Builders of automated guided vehicles need a driven wheel that bolts under a low chassis and runs from their own 48 V servo driver. They fit two to a vehicle and steer by the difference in speed. They want one bought item, an in-wheel drive motor unit that also holds the vehicle when the power is off. We sell it to them as a supplier, about 400 a year.

The vehicles work indoors on dry, dusty floors at 0 to 40 °C. Technicians swap whole units, so all wiring must unplug. The driver needs rotor position and incremental A, B and index signals.

The chassis is given. Its flat underside lies 47.5 mm above the axle. Four M8 bolts stand on 104 mm fore and aft by 18 mm along the axle, with two 10 mm dowels 79 mm apart fore and aft through the pattern's centre. The plate ends 20 mm outboard of that centre; only beyond this edge may anything rise above the underside.

The maker is a drive-technology firm with machining, gear cutting, sheet work and assembly. It buys castings, forgings, mouldings, profiles, sintered parts, heat treatment and electronics.

| Need | Target |
|---|---|
| Wheel diameter | 150 mm |
| Supply, motor power | 48 V, 500 W |
| Load on the wheel | 2,000 N |
| Side force at the floor in turns | 400 N |
| Wheel torque | 35 Nm continuous, 90 Nm for seconds |
| Speed | at least 0.85 m/s |
| Holding torque, power off | at least 40 Nm |
| Lost motion at the tread | at most 1 mm |
| Length along the axle | at most 230 mm |
| Fore and aft, without plugs | at most 170 mm |
| Mass | at most 9 kg |
| Housing at continuous load | at most 80 °C |
| Protection | IP40 |
| Running before the hub is opened | 10,000 h |
| Works cost | €900 |

# The design

**What the ratio has to be**

A 500 W motor at 3,000 rpm gives 1.6 Nm. With gearing taken as 90% efficient, 35 Nm at the wheel needs a ratio of 35 / (1.6 × 0.9) = 24.3. On a 150 mm wheel, 0.85 m/s is 108 rpm, which allows at most 27.7. The ratio must fall between them.

The structure carries 2,000 N upward at the middle of the tread, plus 400 N sideways at the floor. On a 75 mm lever the side force adds 30 Nm.

**Why the gears go inside the wheel**

A gearless hub motor would be simplest. With a 110 mm rotor as long as the tread is wide, 35 Nm asks for 35 / (2π × 0.055² × 0.045) = 41 kPa of shear in the air gap, continuously. The geared motor chosen below works at 20 kPa without forced cooling.

A gearmotor with a wheel on its output shaft is the other choice. The motor with brake takes 116 mm behind its seat, the gears and bearings 70 mm and the tread 45 mm. That makes 231 mm before any mounting web, over the limit. Putting the reducer inside the wheel gives 206.7 mm overall.

**Two stages that share one case**

A single stage with a fixed planet carrier and an 84-tooth ring would need a sun of 3.4 teeth, so there are two stages. The second has a 24-tooth sun and three 30-tooth planets on pins in the fixed spindle, driving teeth cut in the wheel's case. The first has an 18-tooth sun and three 33-tooth planets on a turning carrier. If its ring stood still, the ratio would be 5.67 × 3.5 = 19.8, too low. Screwed to the case, the ring also drives the wheel, and the ratio becomes (1 + 84/18)(1 + 84/24) − 1 = 24.5.

All teeth are module 1. At three times rated torque the output sun carries 27.2 Nm, or 27.2 / (3 × 0.012) = 756 N per planet. Over about 10.4 mm of sound contact with the case, root stress is near 756 / (10.4 × 0.36) = 200 MPa, before dynamic factors. Case-hardened 16MnCr5 suits the planets and suns: it bears about 430 MPa, or 300 MPa in planets, whose teeth bend both ways. Flank pressure is still to be worked out. The output sun's only guide is a needle bearing on the slender input shaft, whose play helps the planets to share the load.

**Carrying the wheel around the gears**

Two ball bearings stand on either side of the tread's middle, 24 mm apart between centres. Weight puts 1,250 N on the inboard one and 750 N on the outboard one. The side force can add 30 / 0.024 = 1,250 N to either. The outboard bearing, rated 15 kN static and about 13 kN dynamic, then sees 2,000 N: (13 / 2)³ = 275 million turns, over 35,000 h at 122 rpm. The preload's force isn't in this sum and has yet to be calculated; 10,000 h allows 3.1 kN in all.

Equal bearings would save a part number. But the output planets reach a circle of 86 mm, and an 80 mm bore cannot pass it. Two of 90 mm bore would put a 115 mm seat where the cover's screws need their threads, on a 111 mm circle. The inboard bearing therefore has a 90 mm bore, and the wheel slides on and off whole. A clamp ring, screwed down on a shim ground for each hub, sets the preload.

The spindle is 42CrMo4, since windows for three planets leave only posts between them. Each output pin is held on both sides of its window.

**Motor, brake and encoder on one line**

The bought stator, 72 mm across, is shrunk into an aluminium frame, which also carries its heat away. Of the 0.09 mm grip, aluminium's extra growth takes 72 × 11×10⁻⁶ × 60 = 0.05 mm at 80 °C, so 0.04 mm stays.

A brake at the wheel would have to hold 40 Nm directly. Behind the motor, a 60 mm spring-applied brake of 2 Nm holds 2 × 24.5 = 49 Nm through the gears. A magnet on the shaft's rear end faces the sensor board.

The input shaft has no ball bearing of its own. It clamps on the motor's plain shaft, so both turn in the motor's two bearings. A collar screw at 12 Nm pulls about 12 / (0.2 × 0.006) = 10 kN. With friction of 0.15 that holds at least 2 × 0.15 × 10,000 × 0.0095 = 28 Nm, against a 4.8 Nm peak.

**The bracket**

Motor and spindle centre in the same 70 mm bore. Eight M6 screws on an 83 mm circle hold the spindle. Under 51 + 30 = 81 Nm the worst sees 4 × 81 / (8 × 0.083) + 400 / 8 = 540 N. At the pads the load tips the bracket about their outboard edge with 108 Nm, or about 1.7 kN on each bolt of the inboard row. In class 8.8 the proof load is 11.6 kN for M6 and 21 kN for M8. Aluminium 6061 serves the mass limit. A casting would save chips, but pads, seat and bore would still need milling, so 400 a year are milled from block.

**Where the money goes**

Lost motion of 1 mm leaves room for teeth cut before hardening and not ground afterwards. That saves a grinding step on every gear, and the cost aim decides it. The price is 0.1 mm of backlash in each mesh and probably more noise.

Motor frame and brake housing are sawn from one extruded profile. Its corner notches let the motor screws be reached from behind.

The tread is hard nitrile rubber, cured on the case and turned true. Cast polyurethane would probably wear longer and roll more easily. Nitrile is the cheaper compound, but its life stays open: 10,000 h at 0.96 m/s is 34,600 km. If it wears out sooner, the tread must become polyurethane.

**Leads and plugs**

Nothing electric turns. Phase leads run through an open notch in the rear shield and rise straight into the power socket. Sensor leads pass beside the brake to the board, then to an M12 socket. At IP40 the motor's joints need no seals; the hub has them to keep its grease in.

**Assembly and opening**

The input seal, planets and pins go into the spindle first, then the complete wheel, shim and clamp ring. Carrier, input sun, input ring and cover follow. The bracket is screwed on from inside its recess before the motor closes it. Last, 45 g of grease goes in through one cover port while air leaves by the other. A new tyre means opening the hub: cover, input ring, sun, carrier and clamp ring come off before the wheel.

**Check against the brief**

| Target | Verdict |
|---|---|
| Diameter, supply, power | Met: 150 mm, 48 V, 500 W |
| 2,000 N and 400 N | Met by calculation for bearings and screws; spindle, bracket and tyre to be tested |
| 35 / 90 Nm | 35.3 / 106 Nm at the assumed efficiency; to be tested. If gears and seals lose over 10%, the ratio must rise towards 27.7 |
| 0.85 m/s | Met: 0.96 m/s |
| Hold 40 Nm | Met: 49 Nm |
| Lost motion 1 mm | About 0.36 mm from the teeth of both stages, 0.46 mm with the splines; to be measured |
| 230 mm long | Met: 206.7 mm |
| 170 mm fore and aft | Met: 152 mm; the power socket stands 2 mm beyond the tyre |
| Chassis edge | Met: the spindle's rim clears it by 3.5 mm |
| Signals, unplugging | Unplugging met with two sockets; Hall, A, B and index signals to be tested, once the sensor board has its chip and circuit, which aren't in the model yet |
| 9 kg | Estimated 8 kg; to be weighed |
| 80 °C, IP40 | To be tested, in air at 40 °C; first a heat balance is due, with the motor's losses, 50 W from the gears and 8 W from the brake |
| 10,000 h | Main bearings over 35,000 h before preload; tyre, gears, needle bearings, grease and seals to be tested |
| €900 | Not costed, which must be done before release; unground teeth, the shared profile and the nitrile tread serve it |

Three weak spots stay. The motor's encoder cannot see the lost motion. The shim must be measured on every hub. The bracket's wall thins to 1.2 mm outside the recess's lower corners, to 1.1 mm between its upper corners and the chassis dowels' holes, and to 0.9 mm between the spindle screws' counterbores and the flutes for the chassis bolts. The bracket can't be released until the stress in these walls is known, and any that fail must be thickened.

design.py (build123d, millimetres) builds the pieces and their assembly, and ends with product, the parts list, where each made piece names the folder of its shop programs. Its other words: bodies: what moves as one, the first standing still; joins: how the copies of a body hold; joints: a tree, each at 0 in the pose drawn; couples: gears, screws, belts and cables; cables: drawn only; order: each copy with the way it comes from, and how far; show: about six seconds of the product at work; stands: false if it is held, hung or bolted down; mounted: what a wall, door or bench holds; planet: wheels on a carrier; part_of: the larger machine; in_place: wound, tied or threaded where it sits; carries: the load of its use; yearly: how many are made in a year; spec: the ratings, loads, sizes and flows of such a product; drives: what moves each axis; tools: tool points with their payload. Part 1 of 3:

FILE: design.py
"""Geared in-wheel drive unit for guided vehicles: 150 mm wheel, 24.5 : 1 planetary hub, 500 W 48 V servo motor with brake."""

import math

from build123d import *


# The axle runs along x, from the bracket's inboard face toward the wheel; names that begin with X_ are places along it.
# Each piece is built about its own z axis, which lies along the axle. Half sections are lists of (diameter, z, chamfer).
BREAK = 0.5  # edge break and lead-in
PITCH = {3: 0.5, 4: 0.7, 5: 0.8, 6: 1.0}  # ISO coarse threads
CLEAR = {3: 3.4, 4: 4.5, 5: 5.5, 6: 6.6}  # ISO 273 clearance holes
SEAT = 0.01  # a bearing's journal over its bore, k5
MAIN_GRIP, MAIN_SLIP = 0.025, 0.02  # the main bearings are tight in the case, which turns under the load (N6), and slide on the spindle (g6)
CUP_GRIP, OUTPUT_CUP_GRIP = 0.02, 0.01  # a bore under its needle cup, N6; the wide end of N6 leaves the needles play on an m6 dowel
PILOT_PLAY = 0.03  # a spigot under its bore

# Tyre
TYRE_D, TYRE_W = 150, 45
TYRE_CONE, TYRE_R = 2.7, 3  # each side leans in by this much, and the shoulder is rounded
X_TYRE = 46
AXLE_Z = TYRE_D / 2

# Bracket
BRACKET_W, BRACKET_L, BRACKET_R = 126, 43, 55
PAD_H, PAD_W, PAD_STEP = 47.5, 31, 1  # the pads' height over the axle, their width, and how far they stand proud
EAR_L, EAR_UNDER, EAR_SLOPE, EAR_R, EAR_ROOT_R = 39, 19, 3, 2, 3  # the underside falls by EAR_SLOPE toward the body
NECK_SIDE, NECK_R = 14, 1.5  # beyond the ears the flat sides end at this height
BOLT_D, BOLT_ROWS, BOLT_PITCH = 8.5, 104, 18  # M8 chassis bolts
PAD_DOWEL_D, PAD_DOWEL_ROWS = 10, 79
PAD_DOWEL_DEPTH = 6
FLUTE_W = 15
RECESS_W, RECESS_R = 82, 10
RECESS_DEPTH = 22
PILOT_D, MOUNT_PCD, MOUNT_M = 70, 90, 5  # the usual 80 mm servo flange
MOUNT_TAP = 12
SPINDLE_PCD, SPINDLE_SCREWS, SPINDLE_M, SCALLOP_D = 83, 8, 6, 10.5
SCALLOP_DEPTH = 29  # to the seats of the screw heads
DOWEL_D, DOWEL_L, DOWEL_HOLE = 6, 12, 7  # clocks the spindle

# Motor housing
MOTOR_W, NOTCH_R, RIB_R = 80, 5.5, 4  # the corner notches centre on the mounting screws
FRAME_L, SHIELD_T, HOUSING_L, CAP_T = 51.5, 10.5, 32, 12
FLANGE_T, FLANGE_PILOT_H = 10, 3
X_FLANGE = RECESS_DEPTH - FLANGE_T
X_FRAME = X_FLANGE - FRAME_L
X_SHIELD = X_FRAME - SHIELD_T
X_HOUSING = X_SHIELD - HOUSING_L
X_CAP = X_HOUSING - CAP_T
TIE_M, TIE_ALONG, TIE_OUT = 4, 20.5, 35  # screws in the corner ribs
CAP_POCKET_DEPTH, CAP_POCKET_ROOM, CAP_POCKET_R = 5, 5, 4
TIE_HEAD_D, TIE_HEAD_DEPTH, TIE_TAP = 7.5, 4.5, 12
MOTOR_BORE, FRAME_NECK_D = 72.05, 68
STATOR_GRIP = 0.09  # the frame is shrunk on the stator, which stops against the neck; 0.04 is left at 80 C
MOTOR_PILOT_D = 72
SHIELD_FRONT_H, SHIELD_REAR_H, SHIELD_LIP_D, SHIELD_LIP_Z = 2.5, 3, 25, 2
BRAKE_SEAT_Z, BRAKE_SEAT_LEAD = -2, 0.2  # floor of the recess that centres the brake
FLANGE_LIP_D, FLANGE_LIP_Z = 33, -0.5  # the front bearing lies between this lip and a circlip
CAP_RIM_H, CAP_RIM_D, CAP_STEP_Z, CAP_ROOM_D, CAP_WALL = 1.5, 69.5, 7, 62, 2.5
LEAD_R, LEAD_NOTCH_W, LEAD_NOTCH_FLOOR, WINDOW_R = 31.5, 18, 28.5, 3.5  # way of the power leads
HALL_ANGLE, HALL_R, HALL_SLOT_L, HALL_SLOT_W = 120, 31.8, 11, 5.5  # way of the sensor leads
WINDOW_L, WINDOW_W = 18, 16  # under the signal socket

# Cable outlet, on the motor's +y side
OUTLET_W, OUTLET_T, OUTLET_BLEND, X_OUTLET = 34, 5.5, 1.5, -93
OUTLET_L, OUTLET_H, OUTLET_STEP, OUTLET_R = 67, 15, 12.5, 4
X_SIGNAL, SIGNAL_M, SOCKET_PITCH, SOCKET_TAIL, SOCKET_CUP = -70, 16, 1.5, 9, 3
OUTLET_M, X_OUTLET_SCREWS, OUTLET_SCREW_ROWS = 3, -74.5, 27
X_POWER, POWER_HOLE = -43.5, 19  # the power leads rise straight through this hole
POWER_FLANGE, POWER_FLANGE_T, POWER_FLANGE_R, POWER_SCREW_PITCH = 31, 4, 3, 24.6  # square flange of shell size 16
PHASE_PITCH, BRAKE_PIN, EARTH_PIN = 6, (-5.2, 3), (5.5, 0)  # contacts of the power socket

# Stator and rotor, 12 slots and 10 poles
STATOR_D, STATOR_BORE, STACK_L, X_STATOR = 72, 42, 30, -28
SLOTS, YOKE_D, SHOE_D, TOOTH_W, SLOT_MOUTH = 12, 64, 46, 5.5, 2
COIL_W, COIL_END, COIL_FROM, COIL_TO = 11.9, 5, 23.3, 31
LINK_RING_D, LINK_RING_T = 66, 1.6  # joins the coils and carries the Hall sensors
ROTOR_D, ROTOR_BORE, ROTOR_L, POLES = 41, 22, 32, 10
X_ROTOR = X_STATOR - (ROTOR_L - STACK_L) / 2
THERMISTOR, THERMISTOR_OFF, HALL_OFF = (1.5, 3, 4), 2.5, -2  # its body, and the leads' places across their slot

# Bearings and seals: bore, outside, width
FRONT_BEARING, REAR_BEARING = (20, 37, 9), (15, 32, 9)  # 6904 and 6002
INBOARD_BEARING, MAIN_BEARING = (90, 115, 13), (80, 100, 10)  # 6818, whose bore passes over the output planets, and 6816
INPUT_NEEDLES, OUTPUT_NEEDLES, SUN_NEEDLES = (8, 12, 8), (10, 14, 12), (12, 16, 10)  # HK0808, HK1012, HK1210
NEEDLE_D, CUP_WALL, NEEDLE_COUNT = 1.5, 0.5, {8: 15, 10: 18, 12: 22}
MAIN_SEAL, INPUT_SEAL = (105, 120, 7), (30, 47, 7)  # DIN 3760
WAVE_D, WAVE_BORE, WAVE_T, WAVE_H = 31.6, 26.4, 0.4, 1.6  # for a 32 mm seat, as fitted
X_FRONT_BEARING = X_FLANGE + FLANGE_LIP_Z
X_REAR_BEARING = X_SHIELD + SHIELD_LIP_Z + WAVE_H

# Circlips: groove diameter, groove width, thickness, lug, widest, plier hole, lug width, gap
PIN_CLIP = (7.6, 0.9, 0.8, 3.2, 1.5, 1.2, 2.4, 1.8)  # DIN 471 8
BRAKE_CLIP = (11.5, 1.1, 1, 3.3, 1.8, 1.7, 3.4, 3.3)  # DIN 471 12
SUN_CLIP = (22.9, 1.3, 1.2, 4.4, 3, 2, 4, 3.8)  # DIN 471 24
FLANGE_CLIP = (39, 1.6, 1.5, 5.4, 3.6, 2.5, 5, 6.8)  # DIN 472 37

# Brake and encoder
BRAKE_D, BRAKE_L, BRAKE_PCD, BRAKE_M, BRAKE_TAP = 60, 25, 52, 3, 8
BRAKE_FLANGE, BRAKE_DISC, BRAKE_PLATE, BRAKE_AIR, BRAKE_SLEEVE = 3, 3, 3, 0.15, 6.5
BRAKE_BORE, BRAKE_HUB_D, BRAKE_HUB_L, BRAKE_DISC_D, BRAKE_LEAD_Z = 12, 20, 13, 40, 12
BRAKE_PILOT_D = 21  # centring bore of the brake's body
X_BRAKE = X_SHIELD + BRAKE_SEAT_Z
X_BRAKE_HUB = X_BRAKE - BRAKE_FLANGE
SCREEN_D, SCREEN_T, SCREEN_BORE, SCREEN_SPIGOT_L = 58, 3, 13, 3  # steel shield plate under the brake's screws, centred in its bore
X_SCREEN = X_BRAKE - BRAKE_L - SCREEN_T
POST_PCD, POST_M, POST_L, POST_D = 35, 3, 8, 4.2  # self-clinching standoffs, their length from the plate's back
BOARD_D, BOARD_T, BOARD_HOLE, PLUG_R, PLUG_H = 52, 1.6, 3.2, 22, 1.6
BOARD_PIN_D, BOARD_PIN_L, BOARD_PIN_PITCH, BOARD_PIN_HOLE, BOARD_PIN_SLOT = 3, 10, 44, 3.05, 3.5  # two dowels centre the sensor over the magnet
X_BOARD = X_SCREEN + SCREEN_T - POST_L - BOARD_T
MAGNET_D, MAGNET_T, MAGNET_POCKET_D = 6, 2.5, 6.1
HOLDER_D, HOLDER_L, HOLDER_STEM_D, HOLDER_STEM_L, GLUE = 9, 5, 5, 6, 0.04

# Motor shaft
X_SHAFT, X_SHAFT_END, SHAFT_D = -77.5, 52, 19
SHAFT_COLLAR_D, SHAFT_STEP_D, SHAFT_NECK_D = 25, 19, 14.5
BRAKE_KEY = (4, 10, 2.5, 1.8)  # DIN 6885: width, length, depth in the shaft, depth in the hub
X_BRAKE_KEY = X_BRAKE_HUB - BRAKE_HUB_L / 2

# Gears: ratio (1 + 84 / 18) x (1 + 84 / 24) - 1 = 24.5
MODULE, PRESSURE, BACKLASH, PLANETS = 1, 20, 0.05, 3  # backlash of each gear
RING_TEETH, INPUT_SUN_TEETH, OUTPUT_SUN_TEETH = 84, 18, 24
INPUT_PLANET_TEETH, OUTPUT_PLANET_TEETH = (RING_TEETH - INPUT_SUN_TEETH) // 2, (RING_TEETH - OUTPUT_SUN_TEETH) // 2
INPUT_ORBIT, OUTPUT_ORBIT = MODULE * (INPUT_SUN_TEETH + INPUT_PLANET_TEETH) / 2, MODULE * (OUTPUT_SUN_TEETH + OUTPUT_PLANET_TEETH) / 2
RATIO = (1 + RING_TEETH / INPUT_SUN_TEETH) * (1 + RING_TEETH / OUTPUT_SUN_TEETH) - 1
PLANET_RATIO = (1 + RING_TEETH / OUTPUT_SUN_TEETH) * RING_TEETH / INPUT_PLANET_TEETH  # turns of an input planet on its pin to one of the wheel
RING_BORE, RING_ROOT = MODULE * (RING_TEETH - 1.8), MODULE * (RING_TEETH + 2.5)  # the tips are short, to clear the planets' roots
INPUT_PLANET_W, OUTPUT_PLANET_W, TOOTH_BREAK = 8.5, 12.5, 0.3
WASHER_T, END_PLAY = 0.5, 0.1  # play at each thrust face; the washer between the suns is picked to set theirs
INPUT_WASHER, OUTPUT_WASHER, CARRIER_WASHER = (8, 14, WASHER_T), (10, 16, WASHER_T), (26, 37, WASHER_T)  # DIN 988
SUN_WASHER, THRUST_POCKET_D = (12, 18, 1), 18.2  # bronze, in a pocket on each side of the input sun
SPLINE_MODULE, SPLINE_TEETH, SPLINE_PRESSURE, SPLINE_BORE, SPLINE_ROOT = 0.5, 18, 25, 8.4, 10.3  # involute spline, its bore clear of the shaft's root fillets
SPLINE_D = SPLINE_MODULE * (SPLINE_TEETH + 2)
PLANET_ANGLES = [90 + 360 * k / PLANETS for k in range(PLANETS)]

# Spindle, which is the fixed carrier of the output stage; its origin lies on the bracket
RIM_D, RIM_T = 111, 2
SPIGOT_L, LAND_L, SHOULDER_D = 16, 9.5, 96
SPINDLE_TAP, SPINDLE_DRILL = 7.5, 9
HUB_ROOM_D, INPUT_SEAL_Z, SPINDLE_STEP_D, SPINDLE_STEP_Z, SPINDLE_BORE = 60, 2, 38, 17, 28
NEST_D, X_NEST = 66, 85  # the carrier turns in this recess
PLANET_WINDOW_W, PLANET_WINDOW_R, PLANET_WINDOW_FLOOR = 39, 4.5, 6.5  # the windows' floors meet inside the bore
OUTPUT_PIN_L, OUTPUT_PIN_HOLE, PIN_DRILL_D, PIN_GRIP, PIN_LEAD = 30, 30.5, 9.8, 0.02, 0.3
KNOCK_OUT_D, DRILL_POINT = 4, 140  # behind each output pin, for a drift and for the air; the pin's press fit shuts it
AXIAL_GAP = 0.5  # between faces that turn past each other
X_INNER_BEARING, BEARING_SPAN, INBOARD_JOURNAL_L = BRACKET_L + LAND_L + AXIAL_GAP, 12.5, 11  # the span is the room between the main bearings
X_OUTER_BEARING = X_INNER_BEARING + INBOARD_BEARING[2] + BEARING_SPAN
PLANET_GAP = 1  # between the output planets and the outer bearing, which settles inboard as the clamp ring takes up the pair's play
X_OUTPUT_MESH = X_OUTER_BEARING - PLANET_GAP - OUTPUT_PLANET_W / 2
PLANET_WINDOW_H = OUTPUT_PLANET_W + 2 * (WASHER_T + END_PLAY)

# Clamp ring: screwed down hard on a shim that is ground to preload the two main bearings by 0.02
CLAMP_D, CLAMP_LIP_T, CLAMP_PILOT_L, CLAMP_PCD, CLAMP_M, CLAMP_TAP, CLAMP_SPREAD = 86, 2.5, 1.5, 73.5, 3, 6.5, 20
CLAMP_BORE, CLAMP_SINK_D = 65, 6.8  # countersink for ISO 10642
SHIM_D, SHIM_T = 79.6, 1  # ground thinner by the bearings' play and by what their rings lack in width
X_CLAMP = X_OUTER_BEARING + MAIN_BEARING[2] - CLAMP_PILOT_L
CLAMP_L, SPINDLE_L = CLAMP_PILOT_L + CLAMP_LIP_T, X_CLAMP - SHIM_T - BRACKET_L

# Gear case, input ring and cover
CASE_D, CASE_W, LIP_D = 125, 46, 128
LIP_W, INBOARD_SHOULDER_D, CASE_SHOULDER_D, SEAL_ROOM = 2, 108, 94, MAIN_SEAL[2]
X_CASE = X_TYRE - (CASE_W - TYRE_W) / 2
RING_FLANGE_D, RING_FLANGE_T, RING_SUNK, RING_D, RING_L, RING_RELIEF_D, RING_RELIEF_L = 120, 3, 2.5, 93, 11.8, 88, 2.6
X_RING = X_CASE + CASE_W - RING_SUNK
COVER_PCD, COVER_SCREWS, COVER_M, COVER_TAP = 111, 6, 4, 11.5
COVER_T, DOME_D, DOME_WALL_H, DOME_TOP_D, DOME_H, CROWN_D = 3, 99, 9.5, 82, 14.2, 44
COVER_BORE_H, COVER_ROOM_D, COVER_ROOM_H, THRUST_SUNK = 9, 81, 12.7, 0.7
GREASE_M, GREASE_PITCH, GREASE_PLUG_L, GREASE_PCD = 8, 1, 8, 29  # DIN 906 plugs: grease goes in at one port, air leaves at the other
CROWN_H = COVER_ROOM_H + GREASE_PLUG_L
O_RING_CORD, O_RING_ROOM_W, O_RING_ROOM_H = 1.5, 2.1, 1.2  # one on each side of the input ring, inside the screws
COVER_O_ROOM_D, CASE_O_ROOM_D = RING_D + 2 * O_RING_ROOM_W, MAIN_BEARING[1] + 2 * O_RING_ROOM_W
X_COVER = X_RING + RING_FLANGE_T

# Carrier and suns
CARRIER_D, CARRIER_T, CARRIER_HUB_T, CARRIER_RECESS_D = 64, 6, 3.5, 34
X_CARRIER = X_NEST + WASHER_T + END_PLAY
PIN_HEAD_D, PIN_HEAD_T, PIN_TIP = 10, 1.5, 0.8
THRUST_PLATE_D, THRUST_PLATE_BORE, THRUST_PLATE_T, THRUST_PLATE_HOLE = 64, 38, 1, 8.4
X_INPUT_PLANET = X_CARRIER + CARRIER_T + WASHER_T + END_PLAY
X_THRUST_PLATE = X_INPUT_PLANET + INPUT_PLANET_W + WASHER_T + END_PLAY
X_PIN_CLIP = X_THRUST_PLATE + THRUST_PLATE_T
X_OUTPUT_SUN, OUTPUT_SUN_L = 65, 26.4
STUB_D, STUB_ROOT, STUB_BORE = 24, 24.4, 22.8  # the carrier's teeth end outside the sun's root fillets
OUTPUT_SUN_BORE, OUTPUT_SUN_SEAT_L, SUN_WASHER_SUNK = 12.6, 11, 0.5
X_SUN_WASHER = X_OUTPUT_SUN + OUTPUT_SUN_L - SUN_WASHER_SUNK
X_INPUT_SUN = X_SUN_WASHER + SUN_WASHER[2] + 2 * END_PLAY
INPUT_SUN_W, INPUT_SUN_HUB_D = 9, 15
X_THRUST_WASHER = X_COVER + COVER_ROOM_H + THRUST_SUNK - SUN_WASHER[2]
INPUT_SUN_L = X_THRUST_WASHER - END_PLAY - X_INPUT_SUN

# Input shaft: its slit hub is clamped on the motor's shaft, so that both run in the motor's two bearings; the suns float on its far end
COLLAR_BORE, COLLAR_D, COLLAR_W, COLLAR_SLIT = 24, 45, 15, 1.6  # one-piece clamp collar
COLLAR_M, COLLAR_SEAT, COLLAR_SCREW_OUT = 6, 6, (COLLAR_BORE + COLLAR_D) / 4  # its screw
SLEEVE_DEPTH, SLEEVE_RELIEF_D, SLEEVE_RELIEF_W = 26, 19.5, 2.15  # the motor's shaft stops on the bore's floor
X_SLEEVE = X_SHAFT_END - SLEEVE_DEPTH
SLIT_W, SLIT_L, COLLAR_STOP_D, SLEEVE_FROM, SLEEVE_END = 1.5, 17.5, 26, 18, 31.5
QUILL_ROOT_D, RACE_FROM, QUILL_FROM, QUILL_D, SPLINE_FROM, INPUT_SHAFT_L, CENTRE_DEPTH = 18, 36, 53, 7.4, 63, 77, 2.5
RUN_PLAY = 0.02  # a shaft under the bore of its hub


def around(radius, angles):
    return [(radius * math.cos(math.radians(a)), radius * math.sin(math.radians(a))) for a in angles]


def circle_of(pcd, count, start=0):
    return around(pcd / 2, [start + 360 * k / count for k in range(count)])


def pinwheel(x, y):
    return [(x, y), (-y, x), (-x, -y), (y, -x)]


MOUNT_HOLES = circle_of(MOUNT_PCD, 4, 45)
SPINDLE_HOLES = circle_of(SPINDLE_PCD, SPINDLE_SCREWS, 180 / SPINDLE_SCREWS)
DOWEL_AT = (0, -SPINDLE_PCD / 2)
BOLT_HOLES = [(side * BOLT_ROWS / 2, (EAR_L + end * BOLT_PITCH) / 2) for side, end in ((-1, -1), (-1, 1), (1, 1), (1, -1))]
PAD_DOWELS = [(side * PAD_DOWEL_ROWS / 2, EAR_L / 2) for side in (-1, 1)]
CAP_HOLES, TIE_HOLES = pinwheel(-TIE_ALONG, TIE_OUT), pinwheel(TIE_ALONG, TIE_OUT)
BRAKE_HOLES, POST_HOLES = circle_of(BRAKE_PCD, 3, 60), circle_of(POST_PCD, 3, 60)
COVER_HOLES = circle_of(COVER_PCD, COVER_SCREWS, 30)
INPUT_PINS, OUTPUT_PINS = around(INPUT_ORBIT, PLANET_ANGLES), around(OUTPUT_ORBIT, PLANET_ANGLES)
GREASE_PORTS = circle_of(GREASE_PCD, 2, 90)
CLAMP_HOLES = around(CLAMP_PCD / 2, [a + 180 / PLANETS + side * CLAMP_SPREAD for a in PLANET_ANGLES for side in (-1, 1)])  # a pair between each two windows
BOARD_PINS = circle_of(BOARD_PIN_PITCH, 2, 90)
OUTLET_HOLES = [(X_OUTLET_SCREWS - X_OUTLET, side * OUTLET_SCREW_ROWS / 2) for side in (-1, 1)]
POWER_HOLES = [(X_POWER - X_OUTLET + end * POWER_SCREW_PITCH / 2, side * POWER_SCREW_PITCH / 2) for end in (-1, 1) for side in (-1, 1)]
HOUSING_SIDE_HOLES, FRAME_SIDE_HOLES = OUTLET_HOLES + POWER_HOLES[:2], POWER_HOLES[2:]  # the power socket's screws pass through the outlet
UP, DOWN = (Align.CENTER, Align.CENTER, Align.MIN), (Align.CENTER, Align.CENTER, Align.MAX)


def bevelled(section):
    """The corners (diameter, z) of a half section, with its chamfers laid out."""
    corners = []
    for k, (d, z, *size) in enumerate(section):
        if not size:
            corners.append((d, z))
            continue
        for other in (section[k - 1], section[(k + 1) % len(section)]):
            share = size[0] / math.hypot((other[0] - d) / 2, other[1] - z)
            corners.append((d + (other[0] - d) * share, z + (other[1] - z) * share))
    return corners


def half_section(section):
    with BuildSketch(Plane.XZ) as sketch:
        with BuildLine():
            Polyline(*[(d / 2, z) for d, z in bevelled(section)], close=True)
        make_face()
    return sketch.sketch


def tube_section(bore, outside, length, edge=0):
    size = (edge,) if edge else ()
    return [(bore, 0, *size), (outside, 0, *size), (outside, length, *size), (bore, length, *size)]


def groove(d, d_other, z, width):
    return half_section([(d, z), (d_other, z), (d_other, z + width), (d, z + width)])


def involute_teeth(teeth, module, pressure, root_d, tip_d, thicker, turn=0):
    """For each tooth, the points of its rising and its falling flank. The first tooth points along turn; thicker is measured on the pitch circle."""
    pitch_r = module * teeth / 2
    base_r = pitch_r * math.cos(math.radians(pressure))
    roll = lambda r: math.tan(a := math.acos(min(base_r / r, 1))) - a
    half = lambda r: math.degrees((math.pi * module / 2 + thicker) / (2 * pitch_r) + roll(pitch_r) - roll(r))
    radii = [(root_d + (tip_d - root_d) * k / 4) / 2 for k in range(5)]
    flank = lambda middle, side: [around(r, [middle + side * half(r)])[0] for r in radii]
    return [(flank(turn + 360 * k / teeth, -1), flank(turn + 360 * k / teeth, 1)[::-1]) for k in range(teeth)]


def toothed(flanks):
    with BuildSketch() as sketch:
        with BuildLine():
            for (rising, falling), (following, _) in zip(flanks, flanks[1:] + flanks[:1]):
                Spline(*rising)
                RadiusArc(rising[-1], falling[0], -math.hypot(*falling[0]))
                Spline(*falling)
                RadiusArc(falling[-1], following[0], -math.hypot(*following[0]))
        make_face()
    return sketch.sketch


def tip_d(teeth):
    return MODULE * (teeth + 2)


def spur(teeth):
    """The outline that the hob leaves; the blank gives the tips."""
    return toothed(involute_teeth(teeth, MODULE, PRESSURE, MODULE * (teeth - 2.5), tip_d(teeth) + 0.2, -BACKLASH))


OUTPUT_RING_GAPS = involute_teeth(RING_TEETH, MODULE, PRESSURE, RING_BORE - 0.2, RING_ROOT, BACKLASH, PLANET_ANGLES[0] + 180 / RING_TEETH)
INPUT_RING_GAPS = involute_teeth(RING_TEETH, MODULE, PRESSURE, RING_BORE - 0.2, RING_ROOT, BACKLASH, PLANET_ANGLES[0])
CARRIER_GAPS = involute_teeth(OUTPUT_SUN_TEETH, MODULE, PRESSURE, STUB_BORE - 0.2, STUB_ROOT, 0)
SPLINE_GAPS = involute_teeth(SPLINE_TEETH, SPLINE_MODULE, SPLINE_PRESSURE, SPLINE_BORE - 0.2, SPLINE_ROOT, 0, -PLANET_ANGLES[0])


# ---------------------------------------------------------------- bracket

def ear_outline():
    ear, root = BRACKET_W / 2, EAR_UNDER - EAR_SLOPE
    with BuildSketch() as sketch:
        with BuildLine():
            Polyline((BRACKET_R, 0), (BRACKET_R, root), (ear, EAR_UNDER), (ear, PAD_H), (-ear, PAD_H), (-ear, EAR_UNDER), (-BRACKET_R, root), (-BRACKET_R, 0))
            CenterArc((0, 0), BRACKET_R, 180, 180)
        make_face()
        fillet([v for v in sketch.vertices() if math.dist((abs(v.X), v.Y), (ear, EAR_UNDER)) < 0.01], EAR_R)
        fillet([v for v in sketch.vertices() if math.dist((abs(v.X), v.Y), (BRACKET_R, root)) < 0.01], EAR_ROOT_R)
    return sketch.sketch


def neck_outline():
    with BuildSketch() as sketch:
        Circle(BRACKET_R)
        Rectangle(2 * BRACKET_R, NECK_SIDE, align=(Align.CENTER, Align.MIN))
        fillet([v for v in sketch.vertices() if abs(v.Y - NECK_SIDE) < 0.01 and abs(v.X) < BRACKET_R - 0.01], NECK_R)
    return sketch.sketch


def recess_outline():
    with BuildSketch() as sketch:
        RectangleRounded(RECESS_W, RECESS_W, RECESS_R)
    return sketch.sketch


def make_bracket():
    top = Plane.XZ.offset(-PAD_H)
    with BuildPart() as bracket:
        extrude(ear_outline(), amount=EAR_L)
        chamfer(bracket.faces().sort_by(Axis.Z)[0].edges().filter_by(lambda e: e.center().Y < PAD_H - 1), BREAK)
        extrude(neck_outline().moved(Location((0, 0, EAR_L))), amount=BRACKET_L - EAR_L)
        with Locations((0, PAD_H - PAD_STEP, 0)):  # relief between the pads
            Box(BRACKET_W - 2 * PAD_W, BRACKET_R, BRACKET_L, align=(Align.CENTER, Align.MIN, Align.MIN), mode=Mode.SUBTRACT)
        extrude(recess_outline(), amount=RECESS_DEPTH, mode=Mode.SUBTRACT)
        revolve(half_section([(0, RECESS_DEPTH), (PILOT_D + 2 * BREAK, RECESS_DEPTH), (PILOT_D, RECESS_DEPTH + BREAK), (PILOT_D, BRACKET_L - BREAK), (PILOT_D + 2 * BREAK, BRACKET_L), (0, BRACKET_L)]), axis=Axis.Z, mode=Mode.SUBTRACT)
        with Locations(*SPINDLE_HOLES):  # the counterbores scallop the recess's walls
            Cylinder(SCALLOP_D / 2, SCALLOP_DEPTH, align=UP, mode=Mode.SUBTRACT)
            Cylinder(CLEAR[SPINDLE_M] / 2, BRACKET_L, align=UP, mode=Mode.SUBTRACT)
        with Locations(*[(x, y, RECESS_DEPTH) for x, y in MOUNT_HOLES]):
            Cylinder(MOUNT_M / 2, MOUNT_TAP, align=UP, mode=Mode.SUBTRACT)
            Cylinder((MOUNT_M - PITCH[MOUNT_M]) / 2, MOUNT_TAP + 3 * PITCH[MOUNT_M], align=UP, mode=Mode.SUBTRACT)
        with Locations((*DOWEL_AT, BRACKET_L)):
            CounterSinkHole(DOWEL_D / 2, DOWEL_D / 2 + PIN_LEAD, DOWEL_HOLE, 90)
        with BuildSketch(top):
            with Locations(*BOLT_HOLES):
                Circle(BOLT_D / 2)
        extrude(amount=PAD_H - EAR_UNDER, mode=Mode.SUBTRACT)
        with BuildSketch(top):
            with Locations(*PAD_DOWELS):
                Circle(PAD_DOWEL_D / 2)
        extrude(amount=PAD_DOWEL_DEPTH, mode=Mode.SUBTRACT)
        chamfer([e for e in bracket.edges().filter_by(GeomType.CIRCLE) if abs(e.arc_center.Y - PAD_H) < 0.01], BREAK)
        with BuildSketch(Plane.XZ.offset(-EAR_UNDER)):  # flutes for the chassis bolts and their key
            with Locations(*[(x + math.copysign(FLUTE_W / 2, x), z) for x, z in BOLT_HOLES]):
                SlotCenterToCenter(FLUTE_W, FLUTE_W)
        extrude(amount=EAR_UNDER + BRACKET_R, mode=Mode.SUBTRACT)
    return bracket.part


# ---------------------------------------------------------------- hub

SEAL_LEAD = 0.8  # a lip seal rides up a cone of this length
INBOARD_JOURNAL_D, JOURNAL_D = INBOARD_BEARING[0] - MAIN_SLIP, MAIN_BEARING[0] - MAIN_SLIP
INBOARD_SEAT_D, MAIN_SEAT_D, INPUT_SEAT_D = INBOARD_BEARING[1] - MAIN_GRIP, MAIN_BEARING[1] - MAIN_GRIP, INPUT_SEAL[1]
SHOULDER_Z, NEST_Z, INPUT_SEAT_L = X_INNER_BEARING - BRACKET_L, X_NEST - BRACKET_L, INPUT_SEAL_Z + INPUT_SEAL[2]
JOURNAL_Z = SHOULDER_Z + INBOARD_JOURNAL_L
SPINDLE_SECTION = [
    (HUB_ROOM_D, -SPIGOT_L, BREAK), (PILOT_D - PILOT_PLAY, -SPIGOT_L, BREAK), (PILOT_D - PILOT_PLAY, 0), (RIM_D, 0, BREAK), (RIM_D, RIM_T, BREAK),
    (MAIN_SEAL[0], RIM_T), (MAIN_SEAL[0], LAND_L - SEAL_LEAD), (MAIN_SEAL[0] - SEAL_LEAD, LAND_L), (SHOULDER_D, LAND_L), (SHOULDER_D, SHOULDER_Z),
    (INBOARD_JOURNAL_D, SHOULDER_Z), (INBOARD_JOURNAL_D, JOURNAL_Z, BREAK), (JOURNAL_D, JOURNAL_Z), (JOURNAL_D, SPINDLE_L, BREAK), (NEST_D, SPINDLE_L, TOOTH_BREAK), (NEST_D, NEST_Z),
    (SPINDLE_BORE, NEST_Z, BREAK), (SPINDLE_BORE, SPINDLE_STEP_Z), (SPINDLE_STEP_D, SPINDLE_STEP_Z),
    (SPINDLE_STEP_D, INPUT_SEAT_L), (INPUT_SEAT_D, INPUT_SEAT_L), (INPUT_SEAT_D, 0, BREAK), (HUB_ROOM_D, 0)]


def make_spindle():
    with BuildPart() as spindle:
        revolve(half_section(SPINDLE_SECTION), axis=Axis.Z)
        with Locations(*SPINDLE_HOLES):
            Cylinder(SPINDLE_M / 2, SPINDLE_TAP, align=UP, mode=Mode.SUBTRACT)
            Cylinder((SPINDLE_M - PITCH[SPINDLE_M]) / 2, SPINDLE_DRILL, align=UP, mode=Mode.SUBTRACT)
        with Locations(Pos(*DOWEL_AT) * Rot(180, 0, 0)):
            CounterSinkHole((DOWEL_D - PIN_GRIP) / 2, DOWEL_D / 2 + PIN_LEAD, DOWEL_HOLE, 90)
        with Locations(*[(x, y, NEST_Z) for x, y in OUTPUT_PINS]):
            CounterSinkHole((OUTPUT_NEEDLES[0] - PIN_GRIP) / 2, OUTPUT_NEEDLES[0] / 2 + PIN_LEAD, OUTPUT_PIN_HOLE, 90)
        with Locations(*[Pos(x, y) * Rot(180, 0, 0) for x, y in OUTPUT_PINS]):
            Hole(KNOCK_OUT_D / 2, NEST_Z)
        with Locations(*[(x, y, NEST_Z - OUTPUT_PIN_HOLE) for x, y in OUTPUT_PINS]):
            Cone(0, PIN_DRILL_D / 2, PIN_DRILL_D / 2 / math.tan(math.radians(DRILL_POINT / 2)), align=DOWN, mode=Mode.SUBTRACT)
        with Locations(*[(x, y, SPINDLE_L) for x, y in CLAMP_HOLES]):
            Cylinder(CLAMP_M / 2, CLAMP_TAP, align=DOWN, mode=Mode.SUBTRACT)
            Cylinder((CLAMP_M - PITCH[CLAMP_M]) / 2, CLAMP_TAP + 3 * PITCH[CLAMP_M], align=DOWN, mode=Mode.SUBTRACT)
        for angle in PLANET_ANGLES:
            with BuildSketch(Plane.YZ.rotated((0, 0, angle)).offset(PLANET_WINDOW_FLOOR)):
                with Locations((0, X_OUTPUT_MESH - BRACKET_L)):
                    RectangleRounded(PLANET_WINDOW_W, PLANET_WINDOW_H, PLANET_WINDOW_R)
            extrude(amount=MAIN_BEARING[0] / 2, mode=Mode.SUBTRACT)
    return spindle.part


CLAMP_SECTION = [(CLAMP_BORE, 0), (JOURNAL_D, 0, TOOTH_BREAK), (JOURNAL_D, CLAMP_PILOT_L), (CLAMP_D, CLAMP_PILOT_L), (CLAMP_D, CLAMP_L, TOOTH_BREAK), (CLAMP_BORE, CLAMP_L, TOOTH_BREAK)]


def make_clamp_ring():
    with BuildPart() as ring:
        revolve(half_section(CLAMP_SECTION), axis=Axis.Z)
        with Locations(*[(x, y, CLAMP_L) for x, y in CLAMP_HOLES]):
            CounterSinkHole(CLEAR[CLAMP_M] / 2, CLAMP_SINK_D / 2, CLAMP_L, 90)
    return ring.part


def make_bearing_shim():
    with BuildPart() as shim:
        with BuildSketch():
            Circle(SHIM_D / 2)
            Circle(NEST_D / 2, mode=Mode.SUBTRACT)
            with Locations(*CLAMP_HOLES):
                Circle(CLEAR[CLAMP_M] / 2, mode=Mode.SUBTRACT)
        extrude(amount=SHIM_T)
    return shim.part


INNER_SHOULDER_Z, OUTER_SHOULDER_Z = X_OUTER_BEARING - BEARING_SPAN - X_CASE, X_OUTER_BEARING - X_CASE
CASE_O_FLOOR = CASE_W - RING_SUNK - O_RING_ROOM_H
CASE_SECTION = [
    (MAIN_SEAL[1], 0, BREAK), (LIP_D, 0, BREAK), (LIP_D, LIP_W), (CASE_D, 2 * LIP_W), (CASE_D, CASE_W - 2 * LIP_W), (LIP_D, CASE_W - LIP_W), (LIP_D, CASE_W, BREAK),
    (RING_FLANGE_D, CASE_W, BREAK), (RING_FLANGE_D, CASE_W - RING_SUNK), (CASE_O_ROOM_D, CASE_W - RING_SUNK), (CASE_O_ROOM_D, CASE_O_FLOOR),
    (MAIN_SEAT_D, CASE_O_FLOOR, TOOTH_BREAK), (MAIN_SEAT_D, OUTER_SHOULDER_Z),
    (CASE_SHOULDER_D, OUTER_SHOULDER_Z), (CASE_SHOULDER_D, OUTER_SHOULDER_Z - AXIAL_GAP), (RING_BORE, OUTER_SHOULDER_Z - AXIAL_GAP, TOOTH_BREAK),
    (RING_BORE, INNER_SHOULDER_Z + AXIAL_GAP, TOOTH_BREAK), (INBOARD_SHOULDER_D, INNER_SHOULDER_Z + AXIAL_GAP), (INBOARD_SHOULDER_D, INNER_SHOULDER_Z),
    (INBOARD_SEAT_D, INNER_SHOULDER_Z), (INBOARD_SEAT_D, SEAL_ROOM, BREAK), (MAIN_SEAL[1], SEAL_ROOM)]


def make_gear_case():
    with BuildPart() as case:
        revolve(half_section(CASE_SECTION), axis=Axis.Z)
        extrude(toothed(OUTPUT_RING_GAPS), amount=CASE_W, mode=Mode.SUBTRACT)
        with Locations(*[(x, y, CASE_W - RING_SUNK) for x, y in COVER_HOLES]):
            Cylinder(COVER_M / 2, COVER_TAP, align=DOWN, mode=Mode.SUBTRACT)
            Cylinder((COVER_M - PITCH[COVER_M]) / 2, COVER_TAP + 3 * PITCH[COVER_M], align=DOWN, mode=Mode.SUBTRACT)
    return case.part


def make_tyre(d=TYRE_D):
    side, cone = X_TYRE - X_CASE, TYRE_CONE * (d - LIP_D) / (TYRE_D - LIP_D)  # the tyre shares the case's origin
    seat = [(LIP_D, side), (LIP_D, LIP_W), (CASE_D, 2 * LIP_W), (CASE_D, CASE_W - 2 * LIP_W), (LIP_D, CASE_W - LIP_W), (LIP_D, side + TYRE_W)]
    with BuildPart() as tyre:
        revolve(half_section(seat + [(d, side + TYRE_W - cone), (d, side + cone)]), axis=Axis.Z)
        fillet(tyre.edges().filter_by(GeomType.CIRCLE).group_by(SortBy.RADIUS)[-1], TYRE_R)
    return tyre.part


RING_SECTION = [
    (RING_RELIEF_D, 0), (RING_FLANGE_D - PILOT_PLAY, 0, BREAK), (RING_FLANGE_D - PILOT_PLAY, RING_FLANGE_T), (RING_D - PILOT_PLAY, RING_FLANGE_T),
    (RING_D - PILOT_PLAY, RING_L, BREAK), (RING_BORE, RING_L, TOOTH_BREAK), (RING_BORE, RING_RELIEF_L, TOOTH_BREAK), (RING_RELIEF_D, RING_RELIEF_L)]


def make_input_ring():
    with BuildPart() as ring:
        revolve(half_section(RING_SECTION), axis=Axis.Z)
        extrude(toothed(INPUT_RING_GAPS), amount=RING_L, mode=Mode.SUBTRACT)
        with Locations(*COVER_HOLES):
            Cylinder(CLEAR[COVER_M] / 2, RING_FLANGE_T, align=UP, mode=Mode.SUBTRACT)
    return ring.part


COVER_SECTION = [
    (COVER_O_ROOM_D, 0), (RING_FLANGE_D, 0), (RING_FLANGE_D, COVER_T, BREAK), (DOME_D, COVER_T), (DOME_D, DOME_WALL_H), (DOME_TOP_D, DOME_H),
    (CROWN_D + 2 * (CROWN_H - DOME_H), DOME_H), (CROWN_D, CROWN_H), (0, CROWN_H), (0, COVER_ROOM_H + THRUST_SUNK), (THRUST_POCKET_D, COVER_ROOM_H + THRUST_SUNK),
    (THRUST_POCKET_D, COVER_ROOM_H), (COVER_ROOM_D, COVER_ROOM_H), (RING_D, COVER_BORE_H), (RING_D, O_RING_ROOM_H, TOOTH_BREAK), (COVER_O_ROOM_D, O_RING_ROOM_H)]


def make_hub_cover():
    with BuildPart() as cover:
        revolve(half_section(COVER_SECTION), axis=Axis.Z)
        with Locations(*COVER_HOLES):
            Cylinder(CLEAR[COVER_M] / 2, COVER_T, align=UP, mode=Mode.SUBTRACT)
        with Locations(*GREASE_PORTS):
            Cylinder(GREASE_M / 2, CROWN_H, align=UP, mode=Mode.SUBTRACT)
    return cover.part


# ---------------------------------------------------------------- gears

INPUT_PLANET_BORE, OUTPUT_PLANET_BORE = INPUT_NEEDLES[1] - CUP_GRIP, OUTPUT_NEEDLES[1] - OUTPUT_CUP_GRIP


def planet_section(teeth, bore, width):
    return tube_section(bore, tip_d(teeth), width, TOOTH_BREAK)


def make_input_planet():
    with BuildPart() as planet:
        revolve(half_section(planet_section(INPUT_PLANET_TEETH, INPUT_PLANET_BORE, INPUT_PLANET_W)), axis=Axis.Z)
        extrude(spur(INPUT_PLANET_TEETH), amount=INPUT_PLANET_W, mode=Mode.INTERSECT)
    return planet.part


def make_output_planet():
    with BuildPart() as planet:
        revolve(half_section(planet_section(OUTPUT_PLANET_TEETH, OUTPUT_PLANET_BORE, OUTPUT_PLANET_W)), axis=Axis.Z)
        extrude(spur(OUTPUT_PLANET_TEETH), amount=OUTPUT_PLANET_W, mode=Mode.INTERSECT)
    return planet.part


STUB_Z = X_CARRIER - X_OUTPUT_SUN  # from here the teeth are cut down to a spline
OUTPUT_SUN_SECTION = [
    (SUN_NEEDLES[1] - CUP_GRIP, 0, TOOTH_BREAK), (tip_d(OUTPUT_SUN_TEETH), 0, TOOTH_BREAK), (tip_d(OUTPUT_SUN_TEETH), STUB_Z), (STUB_D, STUB_Z), (STUB_D, OUTPUT_SUN_L, TOOTH_BREAK),
    (THRUST_POCKET_D, OUTPUT_SUN_L), (THRUST_POCKET_D, OUTPUT_SUN_L - SUN_WASHER_SUNK), (OUTPUT_SUN_BORE, OUTPUT_SUN_L - SUN_WASHER_SUNK),
    (OUTPUT_SUN_BORE, OUTPUT_SUN_SEAT_L), (SUN_NEEDLES[1] - CUP_GRIP, OUTPUT_SUN_SEAT_L)]


def make_output_sun():
    with BuildPart() as sun:
        revolve(half_section(OUTPUT_SUN_SECTION), axis=Axis.Z)
        revolve(groove(SUN_CLIP[0], STUB_ROOT, STUB_Z + CARRIER_HUB_T, SUN_CLIP[1]), axis=Axis.Z, mode=Mode.SUBTRACT)
        extrude(spur(OUTPUT_SUN_TEETH), amount=OUTPUT_SUN_L, mode=Mode.INTERSECT)
    return sun.part


INPUT_SUN_SECTION = [
    (SPLINE_BORE, 0, TOOTH_BREAK), (tip_d(INPUT_SUN_TEETH), 0, TOOTH_BREAK), (tip_d(INPUT_SUN_TEETH), INPUT_SUN_W, TOOTH_BREAK), (INPUT_SUN_HUB_D, INPUT_SUN_W),
    (INPUT_SUN_HUB_D, INPUT_SUN_L, TOOTH_BREAK), (SPLINE_BORE, INPUT_SUN_L)]


def make_input_sun():
    with BuildPart() as sun:
        revolve(half_section(INPUT_SUN_SECTION), axis=Axis.Z)
        extrude(spur(INPUT_SUN_TEETH), amount=INPUT_SUN_L, mode=Mode.INTERSECT)
        extrude(toothed(SPLINE_GAPS), amount=INPUT_SUN_L, mode=Mode.SUBTRACT)
    return sun.part


CARRIER_SECTION = [(STUB_BORE, 0), (CARRIER_D, 0, BREAK), (CARRIER_D, CARRIER_T, BREAK), (CARRIER_RECESS_D, CARRIER_T, BREAK), (CARRIER_RECESS_D, CARRIER_HUB_T), (STUB_BORE, CARRIER_HUB_T)]
PIN_POCKET_D = PIN_HEAD_D + 0.5


def make_carrier():
    with BuildPart() as carrier:
        revolve(half_section(CARRIER_SECTION), axis=Axis.Z)
        extrude(toothed(CARRIER_GAPS), amount=CARRIER_T, mode=Mode.SUBTRACT)
        with Locations(*INPUT_PINS):
            Cylinder(PIN_POCKET_D / 2, PIN_HEAD_T, align=UP, mode=Mode.SUBTRACT)
        with Locations(*[Pos(x, y, PIN_HEAD_T) * Rot(180, 0, 0) for x, y in INPUT_PINS]):
            CounterSinkHole((INPUT_NEEDLES[0] - PIN_GRIP) / 2, INPUT_NEEDLES[0] / 2 + PIN_LEAD, CARRIER_T, 90)
    return carrier.part


PIN_GROOVE_Z = X_PIN_CLIP - X_CARRIER
PIN_L = PIN_GROOVE_Z + PIN_CLIP[1] + PIN_TIP
PIN_SECTION = [(0, 0), (PIN_HEAD_D, 0, TOOTH_BREAK), (PIN_HEAD_D, PIN_HEAD_T), (INPUT_NEEDLES[0], PIN_HEAD_T), (INPUT_NEEDLES[0], PIN_L, TOOTH_BREAK), (0, PIN_L)]


def make_planet_pin():
    with BuildPart() as pin:
        revolve(half_section(PIN_SECTION), axis=Axis.Z)
        revolve(groove(PIN_CLIP[0], PIN_HEAD_D, PIN_GROOVE_Z, PIN_CLIP[1]), axis=Axis.Z, mode=Mode.SUBTRACT)
    return pin.part


def make_thrust_plate():
    with BuildPart() as plate:
        with BuildSketch():
            Circle(THRUST_PLATE_D / 2)
            Circle(THRUST_PLATE_BORE / 2, mode=Mode.SUBTRACT)
            with Locations(*INPUT_PINS):
                Circle(THRUST_PLATE_HOLE / 2, mode=Mode.SUBTRACT)
        extrude(amount=THRUST_PLATE_T)
    return plate.part


HUB_D, SLEEVE_D = COLLAR_BORE - RUN_PLAY, INPUT_SEAL[0]
INPUT_SHAFT_SECTION = [
    (SHAFT_D, 0, BREAK), (HUB_D, 0, TOOTH_BREAK), (HUB_D, COLLAR_W), (COLLAR_STOP_D, COLLAR_W), (COLLAR_STOP_D, SLEEVE_FROM), (SLEEVE_D, SLEEVE_FROM, TOOTH_BREAK),
    (SLEEVE_D, SLEEVE_END - 3 * SEAL_LEAD), (SLEEVE_D - 2 * SEAL_LEAD, SLEEVE_END), (QUILL_ROOT_D, SLEEVE_END), (QUILL_ROOT_D, RACE_FROM, BREAK),
    (SUN_NEEDLES[0], RACE_FROM), (SUN_NEEDLES[0], QUILL_FROM - 1.5),
    (SUN_NEEDLES[0] - 1, QUILL_FROM), (QUILL_D, QUILL_FROM + 1.5), (QUILL_D, SPLINE_FROM - 1), (SPLINE_D, SPLINE_FROM + 1), (SPLINE_D, INPUT_SHAFT_L, BREAK),
    (2 * CENTRE_DEPTH * math.tan(math.radians(30)), INPUT_SHAFT_L), (0, INPUT_SHAFT_L - CENTRE_DEPTH), (0, SLEEVE_DEPTH), (SHAFT_D, SLEEVE_DEPTH)]


def make_input_shaft():
    spline = involute_teeth(SPLINE_TEETH, SPLINE_MODULE, SPLINE_PRESSURE, SPLINE_MODULE * (SPLINE_TEETH - 2.5), SPLINE_D + 0.1, -BACKLASH)
    with BuildPart() as shaft:
        revolve(half_section(INPUT_SHAFT_SECTION), axis=Axis.Z)
        revolve(groove(SPLINE_D, SLEEVE_RELIEF_D, SLEEVE_DEPTH - SLEEVE_RELIEF_W, SLEEVE_RELIEF_W), axis=Axis.Z, mode=Mode.SUBTRACT)  # the grinding wheel runs out here
        with PolarLocations(0, 2, angular_range=180):  # two cuts leave four fingers
            Box(SLEEVE_D, SLIT_W, SLIT_L, align=UP, mode=Mode.SUBTRACT)
        with BuildSketch(Plane.XY.offset(SPLINE_FROM - 1)):
            Circle(SPLINE_D)
            add(toothed(spline), mode=Mode.SUBTRACT)
        extrude(amount=INPUT_SHAFT_L - SPLINE_FROM + 1, mode=Mode.SUBTRACT)
    return shaft.part


# ---------------------------------------------------------------- motor

def motor_outline():
    side, notch = MOTOR_W / 2, MOUNT_HOLES[0][0] - NOTCH_R
    with BuildSketch() as sketch:
        Rectangle(MOTOR_W, 2 * notch)
        Rectangle(2 * notch, MOTOR_W)
        fillet([v for v in sketch.vertices() if max(abs(v.X), abs(v.Y)) < side - 1], NOTCH_R)
        fillet([v for v in sketch.vertices() if max(abs(v.X), abs(v.Y)) > side - 0.01], RIB_R)
    return sketch.sketch


def flange_outline():
    with BuildSketch() as sketch:
        RectangleRounded(MOTOR_W, MOTOR_W, RECESS_R)
    return sketch.sketch


def outlet_side(x_piece):
    """The motor's +y side, seen from outside, for the piece whose origin lies at x_piece; its x runs along the axle from the outlet's rear end."""
    return Plane(origin=(MOTOR_W / 2, 0, X_OUTLET - x_piece), x_dir=(0, 0, 1), z_dir=(1, 0, 0))


FLANGE_CLIP_Z = FLANGE_LIP_Z + FRONT_BEARING[2]


def make_motor_flange():
    front, rear, end = PILOT_D - PILOT_PLAY, FRAME_NECK_D - PILOT_PLAY, FLANGE_T + FLANGE_PILOT_H
    with BuildPart() as flange:
        extrude(flange_outline(), amount=FLANGE_T)
        revolve(half_section([(0, -FLANGE_PILOT_H), (rear, -FLANGE_PILOT_H, BREAK), (rear, 0), (front, FLANGE_T), (front, end, BREAK), (0, end)]), axis=Axis.Z)
        revolve(half_section([(0, -FLANGE_PILOT_H), (FLANGE_LIP_D, -FLANGE_PILOT_H), (FLANGE_LIP_D, FLANGE_LIP_Z), (FRONT_BEARING[1], FLANGE_LIP_Z),
                              (FRONT_BEARING[1], end - BREAK), (FRONT_BEARING[1] + 2 * BREAK, end), (0, end)]), axis=Axis.Z, mode=Mode.SUBTRACT)
        revolve(groove(FLANGE_LIP_D, FLANGE_CLIP[0], FLANGE_CLIP_Z, FLANGE_CLIP[1]), axis=Axis.Z, mode=Mode.SUBTRACT)
        with Locations(*MOUNT_HOLES):
            Cylinder(CLEAR[MOUNT_M] / 2, FLANGE_T, align=UP, mode=Mode.SUBTRACT)
        with Locations(*[(x, y, FLANGE_T) for x, y in TIE_HOLES]):
            CounterBoreHole(CLEAR[TIE_M] / 2, TIE_HEAD_D / 2, TIE_HEAD_DEPTH, FLANGE_T)
    return flange.part


STATOR_SEAT_D, STATOR_SEAT_Z, STATOR_SHOULDER_Z = STATOR_D - STATOR_GRIP, X_STATOR - X_FRAME, X_STATOR + STACK_L - X_FRAME

def make_motor_frame():
    with BuildPart() as frame:
        extrude(motor_outline(), amount=FRAME_L)
        revolve(half_section([(0, 0), (MOTOR_BORE + 2 * BREAK, 0), (MOTOR_BORE, BREAK), (MOTOR_BORE, STATOR_SEAT_Z), (STATOR_SEAT_D, STATOR_SEAT_Z), (STATOR_SEAT_D, STATOR_SHOULDER_Z),
                              (FRAME_NECK_D, STATOR_SHOULDER_Z), (FRAME_NECK_D, FRAME_L - BREAK), (FRAME_NECK_D + 2 * BREAK, FRAME_L), (0, FRAME_L)]), axis=Axis.Z, mode=Mode.SUBTRACT)
        for z, way in ((0, UP), (FRAME_L, DOWN)):
            with Locations(*[(x, y, z) for x, y in TIE_HOLES]):
                Cylinder(TIE_M / 2, TIE_TAP, align=way, mode=Mode.SUBTRACT)
                Cylinder((TIE_M - PITCH[TIE_M]) / 2, TIE_TAP + 3 * PITCH[TIE_M], align=way, mode=Mode.SUBTRACT)
        with Locations(outlet_side(X_FRAME)):
            with Locations(*FRAME_SIDE_HOLES):
                Cylinder(OUTLET_M / 2, MOTOR_W / 4, align=DOWN, mode=Mode.SUBTRACT)
    return frame.part


def lead_notch():
    with BuildSketch() as sketch:
        with Locations((LEAD_NOTCH_FLOOR, 0)):
            RectangleRounded(LEAD_NOTCH_W, LEAD_NOTCH_W, WINDOW_R, align=(Align.MIN, Align.CENTER))
    return sketch.sketch


def hall_slot():
    with BuildSketch() as sketch:
        with Locations(*around(HALL_R, [HALL_ANGLE])):
            SlotOverall(HALL_SLOT_L, HALL_SLOT_W, rotation=HALL_ANGLE + 90)
    return sketch.sketch


BRAKE_SEAT_D = BRAKE_D + PILOT_PLAY


def make_rear_shield():
    end = SHIELD_T + SHIELD_FRONT_H
    with BuildPart() as shield:
        extrude(motor_outline(), amount=SHIELD_T)
        revolve(half_section([(0, -SHIELD_REAR_H), (MOTOR_PILOT_D, -SHIELD_REAR_H, BREAK), (MOTOR_PILOT_D, end, BREAK), (0, end)]), axis=Axis.Z)
        revolve(half_section([(0, -SHIELD_REAR_H), (BRAKE_SEAT_D + 2 * BRAKE_SEAT_LEAD, -SHIELD_REAR_H), (BRAKE_SEAT_D, BRAKE_SEAT_LEAD - SHIELD_REAR_H), (BRAKE_SEAT_D, BRAKE_SEAT_Z),
                              (SHIELD_LIP_D, BRAKE_SEAT_Z), (SHIELD_LIP_D, SHIELD_LIP_Z), (REAR_BEARING[1], SHIELD_LIP_Z), (REAR_BEARING[1], end - BREAK),
                              (REAR_BEARING[1] + 2 * BREAK, end), (0, end)]), axis=Axis.Z, mode=Mode.SUBTRACT)
        extrude(lead_notch(), amount=end, both=True, mode=Mode.SUBTRACT)
        extrude(hall_slot(), amount=end, both=True, mode=Mode.SUBTRACT)
        with Locations(*TIE_HOLES):
            Cylinder(CLEAR[TIE_M] / 2, SHIELD_T, align=UP, mode=Mode.SUBTRACT)
            Cylinder(TIE_HEAD_D / 2, TIE_HEAD_DEPTH, align=UP, mode=Mode.SUBTRACT)
        with Locations(*CAP_HOLES):
            Cylinder(TIE_M / 2, SHIELD_T, align=UP, mode=Mode.SUBTRACT)
        with Locations(*[(x, y, BRAKE_SEAT_Z) for x, y in BRAKE_HOLES]):
            Cylinder(BRAKE_M / 2, BRAKE_TAP, align=UP, mode=Mode.SUBTRACT)
            Cylinder((BRAKE_M - PITCH[BRAKE_M]) / 2, BRAKE_TAP + 3 * PITCH[BRAKE_M], align=UP, mode=Mode.SUBTRACT)
    return shield.part


def make_brake_housing():
    with BuildPart() as housing:
        extrude(motor_outline(), amount=HOUSING_L)
        revolve(half_section([(0, 0), (MOTOR_BORE + 2 * BREAK, 0), (MOTOR_BORE, BREAK), (MOTOR_BORE, HOUSING_L - BREAK), (MOTOR_BORE + 2 * BREAK, HOUSING_L), (0, HOUSING_L)]), axis=Axis.Z, mode=Mode.SUBTRACT)
        with Locations(*CAP_HOLES):
            Cylinder(CLEAR[TIE_M] / 2, HOUSING_L, align=UP, mode=Mode.SUBTRACT)
        with BuildSketch(outlet_side(X_HOUSING)):
            with Locations((X_SIGNAL - X_OUTLET, 0)):
                RectangleRounded(WINDOW_L, WINDOW_W, WINDOW_R)
            with Locations(*HOUSING_SIDE_HOLES):
                Circle(OUTLET_M / 2)
        extrude(amount=-MOTOR_W / 4, mode=Mode.SUBTRACT)
    return housing.part


def cap_pockets():
    with BuildSketch() as sketch:
        with PolarLocations(0, 4):
            with Locations((CAP_POCKET_ROOM - TIE_ALONG, TIE_OUT - CAP_POCKET_ROOM)):
                RectangleRounded(4 * CAP_POCKET_ROOM, 4 * CAP_POCKET_ROOM, CAP_POCKET_R, align=(Align.MAX, Align.MIN))
    return sketch.sketch


def make_rear_cap():
    with BuildPart() as cap:
        extrude(motor_outline(), amount=CAP_T)
        chamfer(cap.faces().sort_by(Axis.Z)[0].edges(), BREAK)
        revolve(half_section([(0, CAP_T), (MOTOR_PILOT_D, CAP_T), (MOTOR_PILOT_D, CAP_T + CAP_RIM_H, TOOTH_BREAK), (0, CAP_T + CAP_RIM_H)]), axis=Axis.Z)
        for d, z in ((CAP_RIM_D, CAP_STEP_Z), (CAP_ROOM_D, CAP_WALL)):
            with Locations((0, 0, z)):
                Cylinder(d / 2, CAP_T + CAP_RIM_H, align=UP, mode=Mode.SUBTRACT)
        extrude(cap_pockets(), amount=CAP_POCKET_DEPTH, mode=Mode.SUBTRACT)
        with Locations(*CAP_HOLES):
            Cylinder(CLEAR[TIE_M] / 2, CAP_T, align=UP, mode=Mode.SUBTRACT)
    return cap.part


def outlet_outline(start):
    with BuildSketch() as sketch:
        with Locations((start, 0)):
            RectangleRounded(OUTLET_L - start, OUTLET_W, OUTLET_R if start else OUTLET_BLEND, align=(Align.MIN, Align.CENTER))
    return sketch.sketch


def make_cable_outlet():
    with BuildPart() as outlet:
        Box(OUTLET_L, OUTLET_W, OUTLET_T, align=(Align.MIN, Align.CENTER, Align.MIN))
        fillet(outlet.edges().filter_by(Axis.Y).group_by(Axis.X)[0].sort_by(Axis.Z)[-1], OUTLET_BLEND)
        extrude(outlet_outline(0), amount=OUTLET_T, mode=Mode.INTERSECT)
        extrude(outlet_outline(OUTLET_STEP), amount=OUTLET_H)
        chamfer(outlet.faces().sort_by(Axis.Z)[-1].edges(), TOOTH_BREAK)
        for x, d in ((X_SIGNAL, SIGNAL_M), (X_POWER, POWER_HOLE)):
            with Locations((x - X_OUTLET, 0)):
                Cylinder(d / 2, OUTLET_H, align=UP, mode=Mode.SUBTRACT)
        chamfer(outlet.faces().sort_by(Axis.Z)[0].inner_wires().sort_by(SortBy.LENGTH)[-1].edges(), BREAK)  # no sharp edge beside the power leads
        with Locations(*OUTLET_HOLES, *POWER_HOLES):
            Cylinder(CLEAR[OUTLET_M] / 2, OUTLET_H, align=UP, mode=Mode.SUBTRACT)
    return outlet.part


SHAFT_STEPS = [  # diameter, and where it ends
    (BRAKE_BORE - RUN_PLAY, X_BRAKE_HUB), (SHAFT_NECK_D, X_REAR_BEARING - 1), (REAR_BEARING[0] + SEAT, X_REAR_BEARING + REAR_BEARING[2]), (SHAFT_STEP_D, X_ROTOR),
    (ROTOR_BORE - GLUE, X_ROTOR + ROTOR_L), (SHAFT_COLLAR_D, X_FRONT_BEARING), (FRONT_BEARING[0] + SEAT, RECESS_DEPTH + 1), (SHAFT_D - RUN_PLAY, X_SHAFT_END)]
SHAFT_L, HOLDER_HOLE = X_SHAFT_END - X_SHAFT, HOLDER_STEM_L + 1.5
BRAKE_CLIP_Z = X_BRAKE_HUB - BRAKE_HUB_L - BRAKE_CLIP[1] - X_SHAFT
KEYWAY_Z, KEYWAY_FLOOR = X_BRAKE_KEY - X_SHAFT, BRAKE_BORE / 2 - BRAKE_KEY[2]


def shaft_section():
    section = [(0, 0), (SHAFT_STEPS[0][0], 0, BREAK)]
    for (d, x), (d_next, _) in zip(SHAFT_STEPS, SHAFT_STEPS[1:]):
        z, rises = x - X_SHAFT, d_next > d
        if abs(d_next - d) < 2:  # a cone leads the bearing on
            section += [(d, z - (not rises)), (d_next, z + rises)]
        else:
            section += [(d, z), (d_next, z, TOOTH_BREAK)] if rises else [(d, z, TOOTH_BREAK), (d_next, z)]
    return section + [(SHAFT_STEPS[-1][0], SHAFT_L, BREAK), (0, SHAFT_L)]
